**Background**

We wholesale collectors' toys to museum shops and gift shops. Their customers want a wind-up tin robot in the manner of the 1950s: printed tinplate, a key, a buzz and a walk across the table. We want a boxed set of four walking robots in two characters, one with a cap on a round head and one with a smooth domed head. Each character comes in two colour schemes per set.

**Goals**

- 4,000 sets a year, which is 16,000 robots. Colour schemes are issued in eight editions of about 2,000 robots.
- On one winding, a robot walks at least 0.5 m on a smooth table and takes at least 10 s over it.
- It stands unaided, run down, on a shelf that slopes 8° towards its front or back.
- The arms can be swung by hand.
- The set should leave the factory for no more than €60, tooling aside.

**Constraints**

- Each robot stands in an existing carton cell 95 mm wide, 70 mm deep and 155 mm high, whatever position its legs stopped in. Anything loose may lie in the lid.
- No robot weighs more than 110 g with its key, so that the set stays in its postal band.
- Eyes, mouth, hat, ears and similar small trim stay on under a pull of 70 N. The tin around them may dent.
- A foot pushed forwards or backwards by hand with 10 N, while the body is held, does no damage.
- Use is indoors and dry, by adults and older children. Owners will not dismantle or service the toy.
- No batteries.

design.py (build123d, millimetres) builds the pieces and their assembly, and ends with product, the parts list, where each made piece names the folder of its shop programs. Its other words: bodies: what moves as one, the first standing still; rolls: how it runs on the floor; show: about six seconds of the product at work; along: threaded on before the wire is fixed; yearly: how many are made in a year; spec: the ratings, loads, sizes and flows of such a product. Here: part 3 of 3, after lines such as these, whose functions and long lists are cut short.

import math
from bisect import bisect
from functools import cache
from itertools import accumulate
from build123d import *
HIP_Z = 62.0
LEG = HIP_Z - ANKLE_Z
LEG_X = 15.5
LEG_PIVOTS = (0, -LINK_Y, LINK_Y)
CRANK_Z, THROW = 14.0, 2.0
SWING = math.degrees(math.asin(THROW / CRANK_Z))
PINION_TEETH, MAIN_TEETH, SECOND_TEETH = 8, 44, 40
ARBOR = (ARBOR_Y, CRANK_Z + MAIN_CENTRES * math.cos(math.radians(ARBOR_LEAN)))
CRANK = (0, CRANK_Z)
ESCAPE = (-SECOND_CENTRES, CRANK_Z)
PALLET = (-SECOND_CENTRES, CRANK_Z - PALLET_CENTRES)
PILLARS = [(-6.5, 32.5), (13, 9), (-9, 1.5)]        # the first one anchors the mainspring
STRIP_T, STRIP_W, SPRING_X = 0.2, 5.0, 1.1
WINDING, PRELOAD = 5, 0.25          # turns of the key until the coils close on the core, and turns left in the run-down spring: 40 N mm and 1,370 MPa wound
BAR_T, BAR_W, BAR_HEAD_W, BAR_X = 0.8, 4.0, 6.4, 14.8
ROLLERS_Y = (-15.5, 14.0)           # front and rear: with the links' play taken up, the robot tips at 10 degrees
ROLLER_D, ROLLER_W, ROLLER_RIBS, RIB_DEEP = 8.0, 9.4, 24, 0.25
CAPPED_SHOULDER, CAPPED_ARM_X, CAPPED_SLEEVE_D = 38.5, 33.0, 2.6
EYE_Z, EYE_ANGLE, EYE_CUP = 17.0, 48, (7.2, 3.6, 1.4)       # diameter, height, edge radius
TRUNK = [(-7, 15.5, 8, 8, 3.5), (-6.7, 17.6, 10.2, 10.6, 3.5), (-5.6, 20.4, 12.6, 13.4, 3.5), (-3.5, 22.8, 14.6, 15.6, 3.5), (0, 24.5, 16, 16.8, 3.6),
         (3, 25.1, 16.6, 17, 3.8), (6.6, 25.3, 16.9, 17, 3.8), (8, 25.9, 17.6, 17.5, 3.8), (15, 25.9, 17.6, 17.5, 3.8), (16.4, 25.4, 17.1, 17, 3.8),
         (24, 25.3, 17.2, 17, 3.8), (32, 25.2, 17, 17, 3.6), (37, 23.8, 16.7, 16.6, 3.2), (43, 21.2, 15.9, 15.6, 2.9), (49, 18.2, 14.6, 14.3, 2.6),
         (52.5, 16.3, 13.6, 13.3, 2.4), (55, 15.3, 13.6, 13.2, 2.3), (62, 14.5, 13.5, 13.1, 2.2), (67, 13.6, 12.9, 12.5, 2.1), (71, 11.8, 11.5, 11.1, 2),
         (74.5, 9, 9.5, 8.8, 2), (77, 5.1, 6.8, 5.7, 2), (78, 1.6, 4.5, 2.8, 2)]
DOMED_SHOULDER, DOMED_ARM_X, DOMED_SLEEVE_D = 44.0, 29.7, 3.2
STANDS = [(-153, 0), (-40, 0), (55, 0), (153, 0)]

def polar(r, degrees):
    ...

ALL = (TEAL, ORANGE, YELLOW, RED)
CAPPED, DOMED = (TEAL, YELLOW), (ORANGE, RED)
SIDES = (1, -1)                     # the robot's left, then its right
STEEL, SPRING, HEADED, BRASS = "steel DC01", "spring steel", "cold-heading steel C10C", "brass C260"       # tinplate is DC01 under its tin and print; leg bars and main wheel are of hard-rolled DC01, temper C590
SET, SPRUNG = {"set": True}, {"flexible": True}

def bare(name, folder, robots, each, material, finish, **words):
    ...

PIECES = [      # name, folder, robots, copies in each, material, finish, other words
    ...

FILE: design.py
    bare("Pallet", "pallet", ALL, 1, STEEL, "zinc steel"),
    bare("Cross pin", "cross_pin", ALL, 3, HEADED, "zinc steel", **SET),
    bare("Pin keeper", "pin_keeper", ALL, 2, STEEL, "zinc steel"),
    bare("Leg bar", "leg_bar", ALL, 2, STEEL, "zinc steel"),
    bare("Parallel link", "link", ALL, 4, STEEL, "zinc steel"),
    bare("Ankle rivet", "ankle_rivet", ALL, 6, HEADED, "zinc steel", **SET),
    bare("Roller", "roller", ALL, 4, "PA6", "white plastic"),
    bare("Tyre", "tyre", ALL, 4, "rubber NR", "black rubber"),
    bare("Roller axle", "axle", ALL, 4, HEADED, "zinc steel", **SET),
    bare("Foot pawl", "pawl", ALL, 2, BRASS, "brass", **SET, **SPRUNG),
    bare("Key", "key", ALL, 1, "zinc", "zinc"),
]
WHO = ("teal", "orange", "yellow", "red")
X, Y, Z = (1, 0, 0), (0, 1, 0), (0, 0, 1)


def put(names, way=None, sign=1, travel=30):
    step = {"put": [names] if isinstance(names, str) else names}
    return {**step, "from": [sign * v for v in way], "travel": travel} if way else step


def group(name, *steps):
    return {"group": name, "steps": list(steps)}


def robot(r):
    """Bodies, joins, joints and order of assembly of one robot."""
    c, who, capped = {}, WHO[r], r in CAPPED
    for name, folder, robots, each, *_ in PIECES:
        if r in robots:
            c.setdefault(folder, []).extend(f"{name}-{robots.index(r) * each + k + 1}" for k in range(each))
    one = {folder: names[0] for folder, names in c.items()}
    at = lambda x, y, z: [STANDS[r][0] + x, STANDS[r][1] + y, HIP_Z + z]
    hinge = lambda name, base, moves, place, **words: {"name": f"{who} {name}", "type": "hinge", "on": f"{who} {base}", "moves": f"{who} {moves}", "at": place, "axis": X, **words}
    front, back = (one["torso_front"], one["torso_back"]) if capped else (one["body_front"], one["body_back"])
    wire, sleeves, caps = (one["long_wire"], c["long_sleeve"], c["shoulder_cap"]) if capped else (one["short_wire"], c["short_sleeve"], c["arm_pivot"])
    soles, shoes = (c["block_sole"], c["foot"]) if capped else (c["boot_sole"], c["boot"])

    # Clockwork: spring - arbor - ratchet - main wheel - crankshaft - cranks, and on through the second wheel to the escapement
    bodies = {"arbor": [one["arbor"], one["ratchet"]], "main wheel": c["main_wheel"], "crank": [one["crankshaft"], *c["crank"], one["second_wheel"]],
              "escape wheel": [one["escape_pinion"], one["escape_wheel"]], "pallet": [one["spindle"], one["pallet"]]}
    joins = [*([pillar, plate, "stake"] for pillar in c["pillar"] for plate in c["motor_plate"]), *([plate, back, "stake"] for plate in c["motor_plate"]),
             [one["arbor"], one["ratchet"], "stake"], *([one["crankshaft"], crank, "press"] for crank in c["crank"]), [one["crankshaft"], one["second_wheel"], "stake"],
             [one["escape_pinion"], one["escape_wheel"], "stake"], [one["spindle"], one["pallet"], "stake"], [back, front, "stake"],
             *([pin, keeper, "stake"] for pin in c["cross_pin"] for keeper in c["pin_keeper"]), *([wire, cap, "press"] for cap in caps)]
    joints = [hinge("crank", "body", "crank", at(0, *CRANK)), hinge("main wheel", "body", "main wheel", at(0, *ARBOR)),
              hinge("winding", "main wheel", "arbor", at(0, *ARBOR), range=[-360 * WINDING, 0]),
              hinge("escape wheel", "body", "escape wheel", at(0, *ESCAPE)), hinge("pallet", "body", "pallet", at(0, *PALLET), range=[-10, 10])]
    if r != ALL[0]:
        joints.insert(0, {"name": f"{who} robot", "type": "slide", "on": f"{WHO[ALL[0]]} body", "moves": f"{who} body", "at": at(0, 0, -HIP_Z), "axis": Z, "range": [0, 50], "loose": True})
    couples = [{"follows": f"{who} main wheel", "drive": f"{who} crank", "ratio": -PINION_TEETH / MAIN_TEETH, "between": [one["main_wheel"], one["crankshaft"]]},
               {"follows": f"{who} escape wheel", "drive": f"{who} crank", "ratio": -SECOND_TEETH / PINION_TEETH, "between": [one["escape_pinion"], one["second_wheel"]]}]
    followers = [{"joint": f"{who} pallet", "between": [one["pallet"], one["escape_wheel"]], "pushed": True}]
    springs = [{"copy": one["mainspring"], "from": [f"{who} body", at(SPRING_X + STRIP_W / 2, *PILLARS[0])], "to": [f"{who} arbor", at(SPRING_X + STRIP_W / 2, *ARBOR)]}]
    plucks, loops, wheels, bends = [], [], [], [[one["ratchet"], one["main_wheel"]]]
    drives = [{"joint": f"{who} crank", "by": [one["mainspring"], one["arbor"]], "rated": 0.003, "peak": 0.006, "speed": 720}]      # a spring motor with no controller
    order = [group(f"{who} crank", put(one["crankshaft"]), put(one["second_wheel"], X, -1)),
             group(f"{who} escape", put(one["escape_pinion"]), put(one["escape_wheel"], X)),
             group(f"{who} pallet", put(one["spindle"]), put(one["pallet"], X)),
             group(f"{who} arbor", put(one["arbor"]), put(one["main_wheel"], X, -1), put(one["ratchet"], X, -1)),
             put(c["motor_plate"][1], Z), put(c["pillar"], X), *(put(f"@{who} {shaft}", X, 1, 40) for shaft in ("crank", "escape", "pallet", "arbor")),
             {"put": c["mainspring"], "in_place": "wound"},     # it comes coiled, is slipped over arbor and pillar, and its hook is sprung into the slit
             put(c["motor_plate"][0], X), *(put(crank, X, s) for s, crank in zip(SIDES, c["crank"]))]
    if capped:
        order.append(put(c["hip_bridge"], Z, -1))
    order.append(put(c["cross_pin"], X, 1, 50))

    # Legs: the crank rocks the slotted bar about the hip; two links keep the sole level and the body upright. They are hung on the pins in the open, and the outer shell closes them.
    for k, (s, side) in enumerate(zip(SIDES, ("left", "right"))):
        links, rollers, tyres, axles = (c[folder][2 * k:2 * k + 2] for folder in ("link", "roller", "tyre", "axle"))
        rivets = c["ankle_rivet"][3 * k:3 * k + 3]
        inner, outer = (c["leg_cover"][k], c["leg_shell"][k]) if capped else (c["inner_leg"][k], c["outer_leg"][k])
        bodies |= {f"{side} leg": [c["leg_bar"][k], inner, outer], f"{side} foot": [soles[k], shoes[k], c["pawl"][k], *rivets, *axles]}
        joins += [[part, soles[k], "stake"] for part in (shoes[k], c["pawl"][k], *rivets, *axles)]
        joins += [] if capped else [[outer, inner, "stake"]]       # a capped robot's leg cover is shut in by its shell's tabs
        joints += [hinge(f"{side} hip", "body", f"{side} leg", at(s * BAR_X, 0, 0)), hinge(f"{side} ankle", f"{side} leg", f"{side} foot", at(s * LEG_X, 0, -LEG))]
        loops.append({"between": [f"{who} {side} leg", f"{who} crank"], "type": "slot", "at": at(s * BAR_X, 0, CRANK_Z + s * THROW), "axis": X, "along": Z})
        for end, link, link_y, roller, tyre, roller_y in zip((f"{side} front", f"{side} rear"), links, LEG_PIVOTS[1:], rollers, tyres, ROLLERS_Y):
            bodies |= {f"{end} link": [link], f"{end} roller": [roller, tyre]}
            joins.append([roller, tyre, "press"])
            joints += [hinge(f"{end} link", f"{side} foot", f"{end} link", at(s * LEG_X, link_y, -LEG)),
                       hinge(f"{end} roller", f"{side} foot", f"{end} roller", at(s * LEG_X, roller_y, ROLLER_D / 2 - HIP_Z))]
            loops.append({"between": [f"{who} {end} link", f"{who} body"], "at": at(s * (2 * LEG_X - BAR_X), link_y, 0), "axis": X})
            wheels.append([f"{who} {end} roller", tyre])
            order.append(group(f"{who} {end} roller", put(roller), put(tyre, X)))
        plucks.append([c["pawl"][k], rollers[1]])       # the pawl clicks over the teeth forward and locks them backward
        order += [group(f"{who} {side} leg", put(soles[k]), put(c["pawl"][k], Z), *(put(f"@{who} {side} {end} roller", Z) for end in ("front", "rear")), put(axles, X),
                        put(c["leg_bar"][k], X, -s), put(rivets[0], X, -s), put(links, X, s), put(rivets[1:], X, s), put(shoes[k], Z, 1, 90)),
                  put(inner, X, s), put(f"@{who} {side} leg", X, s), put(outer, X, s), put(c["pin_keeper"][k], X, s)]

    # Body and head
    if capped:
        face, skull = one["head_front"], one["head_back"]
        joins += [*([part, face, "stake"] for part in (*c["eye"], one["mouth"])), *([part, half, "stake"] for part in (*c["ear_pin"], one["hat"]) for half in (face, skull)),
                  [face, skull, "stake"], [face, one["neck"], "stake"], [one["neck"], skull, "stake"], [one["neck"], back, "stake"]]
        order += [group(f"{who} head", put(face), *(put(eye, tuple(polar(1, s * EYE_ANGLE - 90))) for s, eye in zip(SIDES, c["eye"])), put(one["mouth"], Y, -1), put(skull, Y),
                        *(put(pin, X, s) for s, pin in zip(SIDES, c["ear_pin"])), put(one["neck"], Z, -1), put(one["hat"], Z)),
                  group(f"{who} back", put(back), put(f"@{who} head", Z)), put(f"@{who} back", Y, 1, 40), put(front, Y, -1, 40)]
    else:
        joins += [[ear, back, "stake"] for ear in c["ear_cap"]]
        order += [group(f"{who} back", put(back), *(put(ear, X, s) for s, ear in zip(SIDES, c["ear_cap"]))), put(f"@{who} back", Y, 1, 40), put(front, Y, -1, 40)]

    # Arms hang loose on the shoulder wire
    order.append(put(wire, X, 1, 80))
    for k, (s, side) in enumerate(zip(SIDES, ("left", "right"))):
        arm = [c["arm_tab_half"][k], c["arm_plain_half"][k], c["claw"][k]] if capped else [one[f"{side}_arm"], c["arm_plate"][k]]
        bodies[f"{side} arm"] = arm
        joins.append([arm[0], arm[1], "stake"])
        joints.append(hinge(f"{side} shoulder", "body", f"{side} arm", at(s * CAPPED_ARM_X, 0, CAPPED_SHOULDER) if capped else at(s * DOMED_ARM_X, 0, DOMED_SHOULDER), holds_by="hand"))
        order.append(put(sleeves[k], X, s))
        if capped:
            order += [group(f"{who} {side} arm", put(arm[1]), put(arm[2], X), put(arm[0], X)), put(f"@{who} {side} arm", X, s), put(caps[k], X, s)]
        else:
            order += [group(f"{who} {side} arm", put(arm[1]), put(arm[0], X, s)), put(f"@{who} {side} arm", X, s), put(caps[k], X, s)]
    order = [*(step for step in order if "group" in step), group(f"{who} robot", *(step for step in order if "put" in step)), put(f"@{who} robot", Z, 1, 150), put(c["key"], Z)]
    moving = {name for names in bodies.values() for name in names}
    bodies = {"body": [name for names in c.values() for name in names if name not in moving], **bodies}
    return {"bodies": {f"{who} {name}": names for name, names in bodies.items()}, "joins": joins, "joints": joints, "loops": loops, "couples": couples, "followers": followers,
            "springs": springs, "plucks": plucks, "bends": bends, "drives": drives, "order": order, "beside": c["key"]}, wheels


ROBOTS, WHEELS = zip(*(robot(r) for r in ALL))
TRIM_PULLS = [("Ear pin-1", X), ("Eye cup-1", tuple(polar(1, EYE_ANGLE - 90))), ("Yellow mouth-1", (0, -1, 0)), ("Navy hat-1", Z), ("Ear cap-1", X)]


def every(joint, value):
    return {f"{WHO[r]} {joint}": value for r in ALL}

product = {
    "name": "Wind-up tin robots, set of four",
    "yearly": 4000,     # sets: eight prints in editions of 2,000 come off the same dies
    "pieces": {name: {"folder": folder, "material": material, "finish": finish, **words} for name, folder, _, _, material, finish, words in PIECES},
    "bodies": {name: copies for part in ROBOTS for name, copies in part["bodies"].items()},
    **{word: [item for part in ROBOTS for item in part[word]] for word in ROBOTS[0] if word != "bodies"},
    # No cells, boards, sensors or cables: the mainspring is the only supply.
    "spec": {"grams": 2 * (99 + 92),        # two capped and two domed robots, each with its key of 5 g
             "size": [None, None, HIP_Z + TRUNK[-1][0]],
             "work": [{"drive": f"{WHO[r]} crank", "by": "motor", "out": f"{WHO[r]} left hip", "travel": 2 * SWING, "newtons": 10, "rated": 3} for r in ALL],      # 0.2 N of thrust at the foot
             # Trim on a toy must stay on under 70 N; the tin round it may dent. Its tabs open at 73 N (eye), 81 N (ear cap), 85 N (mouth) and 120 N (hat).
             "loads": [{"on": copy, "newtons": 70, "way": way} for copy, way in TRIM_PULLS]},
    "rolls": {"along": [0, -1, 0], "wheels": [wheel for wheels in WHEELS for wheel in wheels]},
    "show": [{"move": every("left shoulder", -100) | every("right shoulder", -40), "seconds": 0.8},
             {"move": every("winding", -360), "seconds": 1},
             {"move": every("left shoulder", 0) | every("right shoulder", 0), "seconds": 0.7},
             {"move": every("crank", -1170) | {"roll": 100}, "seconds": 3.5, "steady": True}],
}
